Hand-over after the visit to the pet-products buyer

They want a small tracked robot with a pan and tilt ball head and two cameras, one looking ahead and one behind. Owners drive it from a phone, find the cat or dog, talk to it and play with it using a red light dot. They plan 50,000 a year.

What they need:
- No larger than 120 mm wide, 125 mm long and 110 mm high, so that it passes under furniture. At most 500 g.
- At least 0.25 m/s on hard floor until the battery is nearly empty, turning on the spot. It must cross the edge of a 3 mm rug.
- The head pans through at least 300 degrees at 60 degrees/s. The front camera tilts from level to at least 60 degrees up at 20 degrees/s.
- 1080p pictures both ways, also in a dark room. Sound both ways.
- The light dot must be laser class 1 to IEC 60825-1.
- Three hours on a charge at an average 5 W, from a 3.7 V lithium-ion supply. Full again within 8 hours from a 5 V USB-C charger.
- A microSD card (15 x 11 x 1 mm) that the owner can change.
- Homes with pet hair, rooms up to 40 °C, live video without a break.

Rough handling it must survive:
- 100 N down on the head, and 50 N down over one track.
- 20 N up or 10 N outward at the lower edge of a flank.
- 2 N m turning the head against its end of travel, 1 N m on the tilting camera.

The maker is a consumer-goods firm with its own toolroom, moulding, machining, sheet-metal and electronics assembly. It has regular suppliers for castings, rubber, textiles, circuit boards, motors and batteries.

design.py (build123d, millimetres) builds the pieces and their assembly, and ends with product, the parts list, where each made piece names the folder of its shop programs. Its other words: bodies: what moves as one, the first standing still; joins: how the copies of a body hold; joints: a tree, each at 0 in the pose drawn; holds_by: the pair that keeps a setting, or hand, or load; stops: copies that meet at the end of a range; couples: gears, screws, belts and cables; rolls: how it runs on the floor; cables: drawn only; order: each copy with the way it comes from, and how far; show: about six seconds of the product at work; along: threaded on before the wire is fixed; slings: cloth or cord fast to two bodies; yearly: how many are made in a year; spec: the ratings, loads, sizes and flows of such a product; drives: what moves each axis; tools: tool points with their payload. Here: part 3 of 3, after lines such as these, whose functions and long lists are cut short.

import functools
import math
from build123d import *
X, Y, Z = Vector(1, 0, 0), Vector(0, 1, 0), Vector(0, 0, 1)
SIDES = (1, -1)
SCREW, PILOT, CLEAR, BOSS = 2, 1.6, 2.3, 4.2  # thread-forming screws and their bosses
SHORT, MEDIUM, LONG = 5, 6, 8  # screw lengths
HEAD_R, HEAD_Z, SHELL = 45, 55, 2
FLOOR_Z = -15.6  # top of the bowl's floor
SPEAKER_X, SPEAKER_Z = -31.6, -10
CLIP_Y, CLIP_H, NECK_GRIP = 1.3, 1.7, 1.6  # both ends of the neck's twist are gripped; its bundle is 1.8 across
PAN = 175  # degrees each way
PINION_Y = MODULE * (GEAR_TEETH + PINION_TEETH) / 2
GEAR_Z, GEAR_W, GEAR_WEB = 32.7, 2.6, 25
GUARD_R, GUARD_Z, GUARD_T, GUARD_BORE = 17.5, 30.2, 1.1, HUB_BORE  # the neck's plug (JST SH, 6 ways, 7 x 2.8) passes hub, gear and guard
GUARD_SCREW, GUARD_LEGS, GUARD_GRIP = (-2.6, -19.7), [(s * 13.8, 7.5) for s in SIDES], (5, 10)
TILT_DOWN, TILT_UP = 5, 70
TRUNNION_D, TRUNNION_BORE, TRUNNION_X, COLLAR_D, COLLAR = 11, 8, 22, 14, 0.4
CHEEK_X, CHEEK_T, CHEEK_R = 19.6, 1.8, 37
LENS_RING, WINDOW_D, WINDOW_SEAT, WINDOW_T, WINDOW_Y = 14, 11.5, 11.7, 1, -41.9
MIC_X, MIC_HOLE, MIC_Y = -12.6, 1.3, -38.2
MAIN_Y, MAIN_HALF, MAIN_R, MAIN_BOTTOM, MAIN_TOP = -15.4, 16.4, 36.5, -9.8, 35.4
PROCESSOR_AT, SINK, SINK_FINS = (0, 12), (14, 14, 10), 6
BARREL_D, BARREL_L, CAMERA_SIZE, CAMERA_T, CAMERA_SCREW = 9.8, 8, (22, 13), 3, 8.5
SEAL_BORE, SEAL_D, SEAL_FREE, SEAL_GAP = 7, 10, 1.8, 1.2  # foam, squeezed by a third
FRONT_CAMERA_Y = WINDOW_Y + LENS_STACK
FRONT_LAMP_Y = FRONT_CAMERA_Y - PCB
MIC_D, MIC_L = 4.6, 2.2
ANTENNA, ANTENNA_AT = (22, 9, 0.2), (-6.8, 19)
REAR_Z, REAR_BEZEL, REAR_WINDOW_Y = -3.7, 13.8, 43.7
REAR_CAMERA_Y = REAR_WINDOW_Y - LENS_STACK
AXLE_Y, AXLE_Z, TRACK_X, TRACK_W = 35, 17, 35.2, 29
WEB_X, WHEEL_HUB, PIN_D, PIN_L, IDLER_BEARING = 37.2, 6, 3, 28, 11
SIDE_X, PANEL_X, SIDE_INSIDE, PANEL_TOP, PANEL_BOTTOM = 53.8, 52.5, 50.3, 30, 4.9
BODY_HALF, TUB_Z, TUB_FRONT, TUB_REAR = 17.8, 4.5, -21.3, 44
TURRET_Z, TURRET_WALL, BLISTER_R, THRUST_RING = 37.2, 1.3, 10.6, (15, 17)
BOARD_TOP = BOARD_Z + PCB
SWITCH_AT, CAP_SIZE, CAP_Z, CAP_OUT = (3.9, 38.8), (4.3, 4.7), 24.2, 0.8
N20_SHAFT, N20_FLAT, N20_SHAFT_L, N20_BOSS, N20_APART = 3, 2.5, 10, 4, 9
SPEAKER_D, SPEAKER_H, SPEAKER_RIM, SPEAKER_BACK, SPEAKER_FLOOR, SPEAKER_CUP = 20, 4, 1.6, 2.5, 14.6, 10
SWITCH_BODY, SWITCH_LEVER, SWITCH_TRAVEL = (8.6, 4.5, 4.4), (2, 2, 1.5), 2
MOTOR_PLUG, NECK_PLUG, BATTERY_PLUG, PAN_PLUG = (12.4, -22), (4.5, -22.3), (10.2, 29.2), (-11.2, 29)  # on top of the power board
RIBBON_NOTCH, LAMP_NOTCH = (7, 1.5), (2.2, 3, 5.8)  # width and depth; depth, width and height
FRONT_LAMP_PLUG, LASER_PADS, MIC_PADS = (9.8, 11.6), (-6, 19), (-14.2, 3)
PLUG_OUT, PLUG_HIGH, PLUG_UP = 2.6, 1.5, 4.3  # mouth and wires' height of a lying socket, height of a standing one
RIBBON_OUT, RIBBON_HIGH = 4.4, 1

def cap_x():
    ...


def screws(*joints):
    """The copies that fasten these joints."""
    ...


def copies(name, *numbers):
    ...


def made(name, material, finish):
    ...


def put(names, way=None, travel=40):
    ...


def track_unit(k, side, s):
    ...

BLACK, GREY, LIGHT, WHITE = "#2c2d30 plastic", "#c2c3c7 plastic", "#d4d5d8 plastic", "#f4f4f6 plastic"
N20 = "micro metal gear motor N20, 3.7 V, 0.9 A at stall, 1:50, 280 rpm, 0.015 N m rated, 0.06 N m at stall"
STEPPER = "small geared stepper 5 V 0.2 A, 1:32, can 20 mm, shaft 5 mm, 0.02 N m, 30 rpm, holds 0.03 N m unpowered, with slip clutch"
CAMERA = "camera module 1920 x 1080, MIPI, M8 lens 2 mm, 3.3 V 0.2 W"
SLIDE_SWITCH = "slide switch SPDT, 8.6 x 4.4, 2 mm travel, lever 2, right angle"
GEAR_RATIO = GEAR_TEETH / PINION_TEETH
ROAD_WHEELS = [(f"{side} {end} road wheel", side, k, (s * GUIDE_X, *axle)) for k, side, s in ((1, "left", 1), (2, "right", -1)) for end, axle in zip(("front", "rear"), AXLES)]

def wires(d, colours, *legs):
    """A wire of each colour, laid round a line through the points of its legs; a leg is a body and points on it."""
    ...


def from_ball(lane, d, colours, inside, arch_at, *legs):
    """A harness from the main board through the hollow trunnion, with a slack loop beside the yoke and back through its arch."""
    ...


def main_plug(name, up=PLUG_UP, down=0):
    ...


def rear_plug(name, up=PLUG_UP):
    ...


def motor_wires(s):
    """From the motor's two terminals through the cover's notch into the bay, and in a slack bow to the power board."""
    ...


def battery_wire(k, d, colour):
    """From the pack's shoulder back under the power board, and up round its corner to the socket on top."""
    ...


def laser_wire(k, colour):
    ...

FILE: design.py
# Rails: VBAT 3.7 V from the pack (protected, 5 A) through a 4 A fuse; a switching charger fills it at 1.3 A from USB-C (5 V, 2.4 A), by thermistor and timer.
#   VSYS: USB while it is plugged in, else VBAT, each through a FET; so the robot never hangs on the charger.
#   VSW 3 to 5 V, 3.6 A at most: VSYS behind a FET (13 mohm at 2.5 V) that the slide switch works; the switch so cuts all drives.
#   +5V, 1.5 A: MIC2253 from VSW. Both steppers, head, lamps, laser and speaker take 1.28 A at once: 2.7 A peak in its 3.5 A switch from 3.2 V.
#   +2V8, 20 mA: the motion controller.
#   In the head, behind a 1.5 A resetting fuse: 3.3 V 0.4 A, 1.8 V 0.1 A and 1.0 V 0.5 A at most; a quiet 2.8 V for the microphone.
#   The main board's heat, 1.85 W at most, leaves by its faces, a finned sink and the ball's vents. The tilt motor is off at rest.
#   The processor reads a thermistor on that board: at 76 C it cuts back lamps and frame rate, and at 79 C it stops the video until the board has cooled.
# Track motors (0.9 A at stall): a DRV8837 each (1.8 A) on VSW, two wires each. They are braked by shorting, and pulsed down to 3.7 V.
#   The controller reads a 0.1 ohm shunt under each bridge, and stops a motor that takes over 0.6 A for a second.
# Pan stepper (0.2 A): ULN2003 on the power board, five wires. Tilt stepper: ULN2003 on the main board, five wires.
# Neck: six wires (two each for +5V and ground, and the serial link) through the pan hub and the trunnion.
# Lamps and laser: three more channels of the main board's ULN2003; they pass behind the dome above 45 degrees of tilt, and are then off.
# Speaker: PAM8302, its volume held to 0.5 W. Eight wires lead from the ball to the rear lamp board, where tilt motor and speaker plug in.
# Cameras: a ribbon to the front one, a shielded flex to the rear one, each with its own I2C bus. Microphone and light sensor: by the front lamp board's cable.
# Pan and tilt home against their stops and count steps: there are no encoders or brakes.
# Each harness ends in a keyed plug at its socket; the wires are drawn without their plugs
COILS, TWO = "red blue pink yellow orange", "red black"
NECK_Z, LOOP_Z = FLOOR_Z + CLIP_H / 2, (BOARD_TOP + GUARD_Z) / 2
CABLES = [
    *battery_wire(-1, 1.3, "red"), *battery_wire(0, 1.3, "black"), *battery_wire(1, 0.7, "white"), *motor_wires(1), *motor_wires(-1),
    *wires(0.6, COILS, ("chassis", (-5, 40.2, 13.5), (-10, 40.4, 14.4), (-14.2, 40.8, 19.5), (-14.7, 40.8, 27), (-13.2, 38, 30.6), (PAN_PLUG[0], 34.4, 29.8),
                        (PAN_PLUG[0], PAN_PLUG[1] + PLUG_OUT, BOARD_TOP + PLUG_HIGH))),
    *from_ball(210, 0.6, "red red black black white green", [main_plug("neck"), (0.4, -7.4, 22.6), (4.6, -3, 17.4), (10, -2, 7), (12.8, -1.6, 1)], (CLIP_Y, NECK_Z),
               ("head", (CHEEK_X - 1, CLIP_Y, NECK_Z), (9, CLIP_Y, NECK_Z), (3.4, 0.8, -15.6), (0.2, 0.2, -19.6)),
               ("chassis", (0.2, 0, 32.4), (2.4, 0, 29.7), (GUARD_GRIP[0], 0, LOOP_Z), (GUARD_GRIP[1] - 1, 0, LOOP_Z), (GUARD_GRIP[1] + 1, 0, LOOP_Z), (14, -3.6, LOOP_Z), (10, -7.2, LOOP_Z), (1.6, -7.2, LOOP_Z),
                (-1.8, -10.6, LOOP_Z), (1.2, -14, LOOP_Z), (NECK_PLUG[0], -17.4, LOOP_Z), (NECK_PLUG[0], NECK_PLUG[1] + PLUG_OUT, BOARD_TOP + PLUG_HIGH))),  # its loop, still under the guard, lets the top be lifted and unplugged
    *from_ball(90, 0.6, COILS + " white green grey", [main_plug("head"), (-11.4, -6, 12), (-6.4, -0.4, 9), (3, 1.4, 4.6), (10, 0.8, 2.2)], (8.8, -11.2),
               ("head", (18.6, 9, -11.2), (14, 12.4, -9.4), (11.4, 17.4, -7), (14.2, 24, -4.8), rear_plug("head"))),
    *from_ball(330, 1.8, "black", [main_plug("rear camera", RIBBON_HIGH, RIBBON_OUT), (6.3, -12.6, -6.4), (6.8, -7, -7), (9.4, -1.2, -4), (13, 1.2, -1.4)], (6.4, -13.8),
               ("head", (16, 6.4, -13.8), (7, 9.4, -12), (1.4, 14, -9.2), (0, 21, -8), (0, 27.4, -8.6), (0, REAR_CAMERA_Y - CAMERA_T - 0.9, REAR_Z - 1.5))),  # a shielded flex, slit and bundled
    *wires(0.6, COILS, ("head", (-31, 5, 16.6), (-31, 12.5, 13.5), (-31, 14.5, 3), (-28.6, 12, -6.4), (-TRUNNION_X, 9.4, -10.8), (-15.4, 11, -10.2), (-11.2, 17.4, -6.4), (-14.2, 24.4, -2.6), rear_plug("tilt"))),
    *wires(0.6, TWO, ("head", (SPEAKER_X + 1.9, 6.2, SPEAKER_Z + SPEAKER_BACK + 0.4), (-25.4, 6.6, -7.1), (-TRUNNION_X + 1, 6.6, -10.4), (-15, 7.6, -12.6), (-10.4, 12, -10), (-9.6, 19, -9.4), (-13.8, 25.4, -9),
                      rear_plug("speaker"))),
    *wires(0.5, TWO + " white yellow green blue grey",
           ("ball", (FRONT_LAMP_PLUG[0], FRONT_CAMERA_Y + PLUG_UP, FRONT_LAMP_PLUG[1]), (10.4, -23.6, 10.6), (14.8, -20, 6.6), (15.6, MAIN_Y, LAMP_NOTCH[2]), (15, -9.6, 6.4), (12.6, -5.6, 9.6),
            (11.2, -7.4, 13.6), main_plug("front lamps"))),
    *wires(0.3, "orange", ("ball", (0, FRONT_CAMERA_Y + CAMERA_T + 0.8, -1.5), (-0.4, -26.8, -5), (-2, -23.6, -4.4), (-4.4, -20.8, -7.4), (-6.3, MAIN_Y - 1.2, -9.3), (-6.3, -13.6, -7.6),
                           main_plug("front camera", RIBBON_HIGH, RIBBON_OUT))),  # a flat ribbon 5.5 wide, given by its thickness
    *wires(0.8, "black", ("ball", main_plug("antenna", 1.5), (5.6, -11.6, 31.6), (3.4, -5.6, 32), (8, -2.6, 31.4), (13.6, -4.8, 30), (16.6, ANTENNA_AT[0], 29))),  # coaxial
    *laser_wire(0, "red"), *laser_wire(1, "black"),
    *[wires(0.4, colour, ("ball", (MIC_X, MIC_Y + MIC_L, 0.8 - 1.6 * k), (MIC_PADS[0], FRONT_LAMP_Y, MIC_PADS[1] - 2.8 * k)))[0] for k, colour in enumerate(TWO.split())],
]

product = {
    "name": "Tracked dual-camera pet robot",
    "yearly": 50000,
    "pieces": {
        **made("Tub", "ABS", LIGHT), **made("Deck", "ABS", GREY), **made("Fender", "ABS", WHITE), **made("Switch cap", "ABS", WHITE),
        **made("Track frame", "ABS", LIGHT), **made("Outrigger", "ABS", LIGHT), **made("Motor cover", "ABS", LIGHT),
        **made("Sprocket", "acetal (POM)", "black plastic"), **made("Idler", "acetal (POM)", "black plastic"), **made("Road wheel", "acetal (POM)", "black plastic"),
        **made("Track", "rubber NR", "#38383a rubber"), **made("Gear guard", "ABS", LIGHT), **made("Bellows", "fabric", "black fabric"),
        **made("Pan gear", "acetal (POM)", "white plastic"), **made("Pan pinion", "PA6", "white plastic"), **made("Battery pad", "foam", "black foam"),
        **made("Bowl", "ABS", GREY), **made("Dome", "ABS", BLACK), **made("Yoke", "ABS", BLACK), **made("Rear carrier", "ABS", "black plastic"),
        **made("Ball front", "ABS", BLACK), **made("Ball rear", "ABS", BLACK), **made("Card flap", "TPE", BLACK),
        **made("Front reflector", "ABS", "#f1e9b4 plastic"), **made("Rear reflector", "ABS", "#f1e9b4 plastic"),
        **made("Laser window", "PC", "#17080a plastic"), **made("Lens window", "PC", "clear"),  # the first is dyed to pass deep red
        "Status light pipe": {"folder": "light_pipe", "material": "PC", "finish": "#e8202a plastic"},
        "Sensor light pipe": {"folder": "light_pipe", "material": "PC", "finish": "white plastic"},
        **made("Power board", "FR4", "green"), **made("Main board", "FR4", "green"), **made("Front lamp board", "FR4", "white"), **made("Rear lamp board", "FR4", "white"),
        "Track motor": {"bought": N20, "material": "steel", "finish": "zinc steel", "grams": 8.5,
                        "threads": [{"male": False, "d": 1.6, "pitch": 0.35, "from": [s * N20_APART / 2, 0, 0], "to": [s * N20_APART / 2, 0, -1.5]} for s in SIDES]},
        "Track motor shaft": {"bought": N20, "material": "steel", "finish": "steel", "grams": 1.5},
        "Stepper": {"bought": STEPPER, "material": "zinc steel", "finish": "zinc steel", "grams": 21},
        "Stepper shaft": {"bought": STEPPER, "material": "brass", "finish": "brass", "grams": 2},
        "Battery": {"bought": "lithium-ion battery pack 1S2P 18650, 3.7 V 5.2 Ah, with protection board, thermistor and plug", "material": "lithium-ion cells in a sleeve", "finish": "blue plastic", "grams": 97},
        "Camera": {"bought": CAMERA, "material": "plastic", "finish": "black plastic", "grams": 2.5},
        "Camera lens": {"bought": CAMERA, "material": "glass", "finish": "#6a5fd8 plastic", "grams": 0.2},
        "Lens seal": {"bought": f"foam light-shield ring for M8 lenses, {SEAL_BORE} x {SEAL_D} x {SEAL_FREE}", "material": "foam", "finish": "black foam", "grams": 0.01},
        "Lamp": {"bought": "white LED 3535, 3 V 100 mA", "material": "ceramic", "finish": "#f6ec3c plastic", "grams": 0.05},
        "Laser": {"bought": "red laser module 6 x 10.5, 650 nm, class 1 (0.39 mW), 3 to 5 V 20 mA", "material": "brass", "finish": "brass", "grams": 1.3},
        "Microphone": {"bought": "electret microphone capsule 4 x 1.5 in its rubber boot, with leads, -42 dB", "material": "rubber", "finish": "black rubber", "grams": 0.15},
        "Speaker": {"bought": "small loudspeaker 20 x 4, 8 ohm, 0.5 W, with gasket", "material": "zinc steel", "finish": "zinc steel", "grams": 2.5},
        "Antenna": {"bought": "self-adhesive film antenna 2.4 GHz with U.FL lead", "material": "polyimide", "finish": "black plastic", "grams": 0.4},
        "Heat sink": {"bought": "stick-on finned heat sink {} x {} x {}, with insulating thermal tape".format(*SINK), "material": "aluminium", "finish": "black anodised aluminium", "grams": 2.4},
        "USB socket": {"bought": "USB Type-C receptacle, 16 pins, 5 V 3 A", "material": "stainless steel", "finish": "blackened steel", "grams": 0.8},
        "Card socket": {"bought": "microSD socket, push-push, Hirose DM3AT-SF-PEJM5", "material": "stainless steel", "finish": "steel", "grams": 0.5},
        "Power switch": {"bought": SLIDE_SWITCH, "material": "zinc steel", "finish": "zinc steel", "grams": 0.37},
        "Power switch lever": {"bought": SLIDE_SWITCH, "material": "pom", "finish": "black plastic", "grams": 0.03},
        "Idler pin": {"bought": f"ISO2338 {PIN_D}x{PIN_L}"},
        "Motor screw": {"bought": "ISO7045 M1.6x3"},  # the gearbox takes 1.5 of thread at most; they come with a locking patch
        "Short screw": {"bought": f"TAPPING {SCREW}x{SHORT}"},
        "Screw": {"bought": f"TAPPING {SCREW}x{MEDIUM}"},
        "Long screw": {"bought": f"TAPPING {SCREW}x{LONG}"},
    },
    "bodies": {
        "chassis": ["Tub-1"],
        "left sprocket": ["Sprocket-1", "Track motor shaft-1"], "right sprocket": ["Sprocket-2", "Track motor shaft-2"],
        "left idler": ["Idler-1"], "right idler": ["Idler-2"],
        **{name: [f"Road wheel-{k}"] for k, (name, *_) in enumerate(ROAD_WHEELS, 1)},
        "pan pinion": ["Pan pinion-1", "Stepper shaft-1"],
        "switch": ["Switch cap-1", "Power switch lever-1"],
        "head": ["Bowl-1", "Dome-1", "Yoke-1", "Pan gear-1", "Speaker-1", "Bellows-1", "Stepper-2", "Rear carrier-1", "Rear lamp board-1", "Camera-2", "Camera lens-2", "Lens seal-2", "Lens window-2",
                 *copies("Rear reflector", 1, 2), *copies("Lamp", 3, 4), *screws("tilt motor", "yoke", "pan gear", "rear camera", "dome")],
        "ball": ["Ball front-1", "Ball rear-1", "Card flap-1", "Stepper shaft-2", "Main board-1", "Card socket-1", "Front lamp board-1", "Camera-1", "Camera lens-1", "Lens seal-1", "Lens window-1",
                 "Laser-1", "Laser window-1", "Status light pipe-1", "Sensor light pipe-1", "Microphone-1", "Antenna-1", "Heat sink-1",
                 *copies("Front reflector", 1, 2), *copies("Lamp", 1, 2), *screws("main board", "front camera", "ball")],
    },
    "joins": [
        ["Microphone-1", "Ball front-1", "press"], ["Card flap-1", "Ball front-1", "snap"],
        ["Lens window-1", "Ball front-1", "glue"], ["Lens window-2", "Rear carrier-1", "glue"], ["Laser-1", "Laser window-1", "glue"], ["Speaker-1", "Bowl-1", "glue"],
        ["Antenna-1", "Ball front-1", "glue"], ["Heat sink-1", "Main board-1", "glue"], *[[f"Battery pad-{k}", f"Track frame-{k}", "glue"] for k in (1, 2)],  # by their own adhesive backs
        ["Bellows-1", "Bowl-1", "glue"], ["Bellows-1", "Ball front-1", "glue"],
        ["Stepper shaft-1", "Pan pinion-1", "press"], ["Stepper shaft-2", "Ball front-1", "press"],
        *[[f"Lamp-{k}", "Front lamp board-1" if k < 3 else "Rear lamp board-1", "solder"] for k in (1, 2, 3, 4)],
        ["USB socket-1", "Power board-1", "solder"], ["Power switch-1", "Power board-1", "solder"], ["Card socket-1", "Main board-1", "solder"],
    ],

    "joints": [
        *[{"name": f"{side} track", "type": "hinge", "on": "chassis", "moves": f"{side} sprocket", "at": [s * TRACK_X, -AXLE_Y, AXLE_Z], "axis": X} for side, s in zip(("left", "right"), SIDES)],
        *[{"name": f"{side} idler", "type": "hinge", "on": "chassis", "moves": f"{side} idler", "at": [s * TRACK_X, AXLE_Y, AXLE_Z], "axis": X} for side, s in zip(("left", "right"), SIDES)],
        *[{"name": name, "type": "hinge", "on": "chassis", "moves": name, "at": at, "axis": X} for name, _, _, at in ROAD_WHEELS],
        {"name": "pan", "type": "hinge", "on": "chassis", "moves": "head", "at": [0, 0, TURRET_Z], "axis": Z, "range": [-PAN, PAN]},
        {"name": "pan motor", "type": "hinge", "on": "chassis", "moves": "pan pinion", "at": [0, PINION_Y, GEAR_Z], "axis": Z},
        {"name": "tilt", "type": "hinge", "on": "head", "moves": "ball", "at": [0, 0, HEAD_Z], "axis": -X, "range": [-TILT_DOWN, TILT_UP]},
        {"name": "power", "type": "slide", "on": "chassis", "moves": "switch", "at": [cap_x(), TUB_REAR, CAP_Z], "axis": X, "range": [0, SWITCH_TRAVEL],
         "holds_by": ["Power switch-1", "Power switch lever-1"]},
    ],
    "stops": [
        *[{"joint": "pan", "at": s * PAN, "between": ["Bowl-1", "Deck-1"]} for s in SIDES],
        {"joint": "tilt", "at": -TILT_DOWN, "between": ["Ball front-1", "Bowl-1"]}, {"joint": "tilt", "at": TILT_UP, "between": ["Ball rear-1", "Yoke-1"]},
        *[{"joint": "power", "at": at, "between": ["Power switch lever-1", "Power switch-1"]} for at in (0, SWITCH_TRAVEL)],
    ],
    "couples": [
        {"follows": "pan motor", "drive": "pan", "ratio": -GEAR_RATIO, "between": ["Pan pinion-1", "Pan gear-1"]},
        *[{"follows": f"{side} idler", "drive": f"{side} track", "between": [f"Idler-{k}", f"Sprocket-{k}"], "belt": f"Track-{k}"} for k, side in ((1, "left"), (2, "right"))],
        *[{"follows": name, "drive": f"{side} track", "between": [f"Road wheel-{n}", f"Sprocket-{k}"], "belt": f"Track-{k}"} for n, (name, side, k, _) in enumerate(ROAD_WHEELS, 1)],
    ],
    "slings": [["Bellows-1", "head", "ball"]],
    "drives": [
        *[{"joint": f"{side} track", "by": [f"Track motor-{k}", f"Track motor shaft-{k}"], "rated": 0.015, "peak": 0.06, "speed": 1680} for k, side in ((1, "left"), (2, "right"))],
        {"joint": "pan", "by": ["Stepper-1", "Stepper shaft-1"], "rated": 0.034, "peak": 0.034, "speed": 70},
        {"joint": "tilt", "by": ["Stepper-2", "Stepper shaft-2"], "rated": 0.02, "peak": 0.02, "speed": 30},
    ],
    "tools": [{"on": "Camera-1", "at": [0, WINDOW_Y, HEAD_Z], "payload_kg": 0}],
    "rolls": {"along": -Y, "wheels": [["left track", "Sprocket-1"], ["right track", "Sprocket-2"]]},  # it runs on the tracks that these drive
    "cables": CABLES,
    "order": [
        {"group": "front lamps", "steps": [put("Front lamp board-1"), put(copies("Lamp", 1, 2), -Y, 10)]},
        {"group": "main board", "steps": [put("Main board-1"), put("Card socket-1", -Y, 10)]},
        {"group": "ball", "steps": [
            put("Ball front-1"), put("Lens window-1", -Y, 10),
            put(["Laser window-1", *copies("Front reflector", 1, 2), "Status light pipe-1", "Sensor light pipe-1", "Microphone-1", "Lens seal-1"], Y, 50),
            put("@front lamps", Y, 50), put(["Camera-1", "Camera lens-1"], Y, 50), put(screws("front camera"), Y, 50), put("Laser-1", Y, 50),
            put("@main board", Y, 30), put(screws("main board"), Y, 30), {"put": ["Antenna-1"], "path": [[-1, 0, 0], [0, 20, 0]]}, put("Heat sink-1", Y, 30),
            # all six leads are plugged in on the board's back now; three are laid in the open trunnion, and their far ends are plugged in later
            put("Ball rear-1", Y, 30), put(screws("ball"), Y), put("Card flap-1", Z, 20), put("Bellows-1", -Z, 15)]},
        {"group": "yoke", "steps": [put("Yoke-1"), put("@ball", Z), put(["Stepper-2", "Stepper shaft-2"], -X, 25), put(screws("tilt motor"), -X, 25)]},
        {"group": "rear lamps", "steps": [put("Rear lamp board-1"), put(copies("Lamp", 3, 4), Y, 10)]},
        {"group": "rear camera", "steps": [
            put("Rear carrier-1"), put("Lens window-2", Y, 10), put([*copies("Rear reflector", 1, 2), "Lens seal-2"], -Y, 20), put("@rear lamps", -Y, 20),
            put(["Camera-2", "Camera lens-2"], -Y, 20), put(screws("rear camera"), -Y, 20)]},
        {"group": "head", "steps": [
            put("Bowl-1"), put("Speaker-1", Z), {"put": ["@rear camera"], "path": [[0, -5, 0], [0, 0, 30]]}, put("@yoke", Z), put(screws("yoke"), Z, 70),
            # the rear camera's flex, and the three leads of the rear lamp board, are plugged in from above
            {"put": ["Dome-1"], "path": [[0, 0, 2], [0, -1.6, 0.4], [0, 0, 60]]}, put(screws("dome"), -Z)]},
        {"group": "top", "steps": [
            put("Deck-1"), put(copies("Fender", 1, 2), -Z, 20), put(screws("fenders"), Z, 15), put("@head", Z, 20), put("Pan gear-1", -Z), put(screws("pan gear"), -Z),
            put("Gear guard-1", -Z), put(screws("gear guard"), -Z)]},
        track_unit(1, "left", 1), track_unit(2, "right", -1),
        {"group": "power board", "steps": [put("Power board-1"), put("USB socket-1", -Z, 10), put(["Power switch-1", "Power switch lever-1"], -Z, 10), put("Switch cap-1", Y, 10)]},
        put("Tub-1"), put(["Stepper-1", "Stepper shaft-1"], Z), put(screws("pan motor"), Z, 25),
        put("@left unit", X), put(screws("left frame"), X), put("Battery-1", -X, 70), put("@right unit", -X), put(screws("right frame"), -X),
        {"put": ["@power board"], "path": [[0, -2.7, 0], [0, 0, 25]]}, put(screws("power board"), Z, 15), put("Pan pinion-1", Z, 20),
        # motors, neck and, last, the battery are plugged in on top of the board
        put("@top", Z), put(screws("deck", "nose"), -Z),
    ],
    "show": [
        {"move": {"roll": 120}, "seconds": 1.2}, {"move": {"pan": 100, "tilt": 20}, "seconds": 1.5}, {"light": True, "seconds": 0.4},
        {"move": {"pan": -80, "tilt": 40}, "seconds": 2.6}, {"move": {"pan": 0, "tilt": 0, "roll": 0}, "seconds": 1.4},
    ],
    "spec": {"size": [108, 113, 100], "grams": 420, "volts": 3.7, "watts": 5,
             "loads": [{"on": "Fender-1", "newtons": 50, "way": -Z, "at": [45, 0, 37.5]}, {"on": "Dome-1", "newtons": 100, "way": -Z, "at": [0, 0, HEAD_Z + HEAD_R]},  # a hand leans on it
                       {"on": "Fender-1", "newtons": 20, "way": Z, "at": [51.5, 0, PANEL_BOTTOM]}, {"on": "Fender-1", "newtons": 10, "way": X, "at": [51.5, 0, PANEL_BOTTOM]},  # lifts or tugs a fender
                       {"joint": "pan", "newton_metres": 2}, {"joint": "tilt", "newton_metres": 1}]},  # or turns head or ball against a stop
}
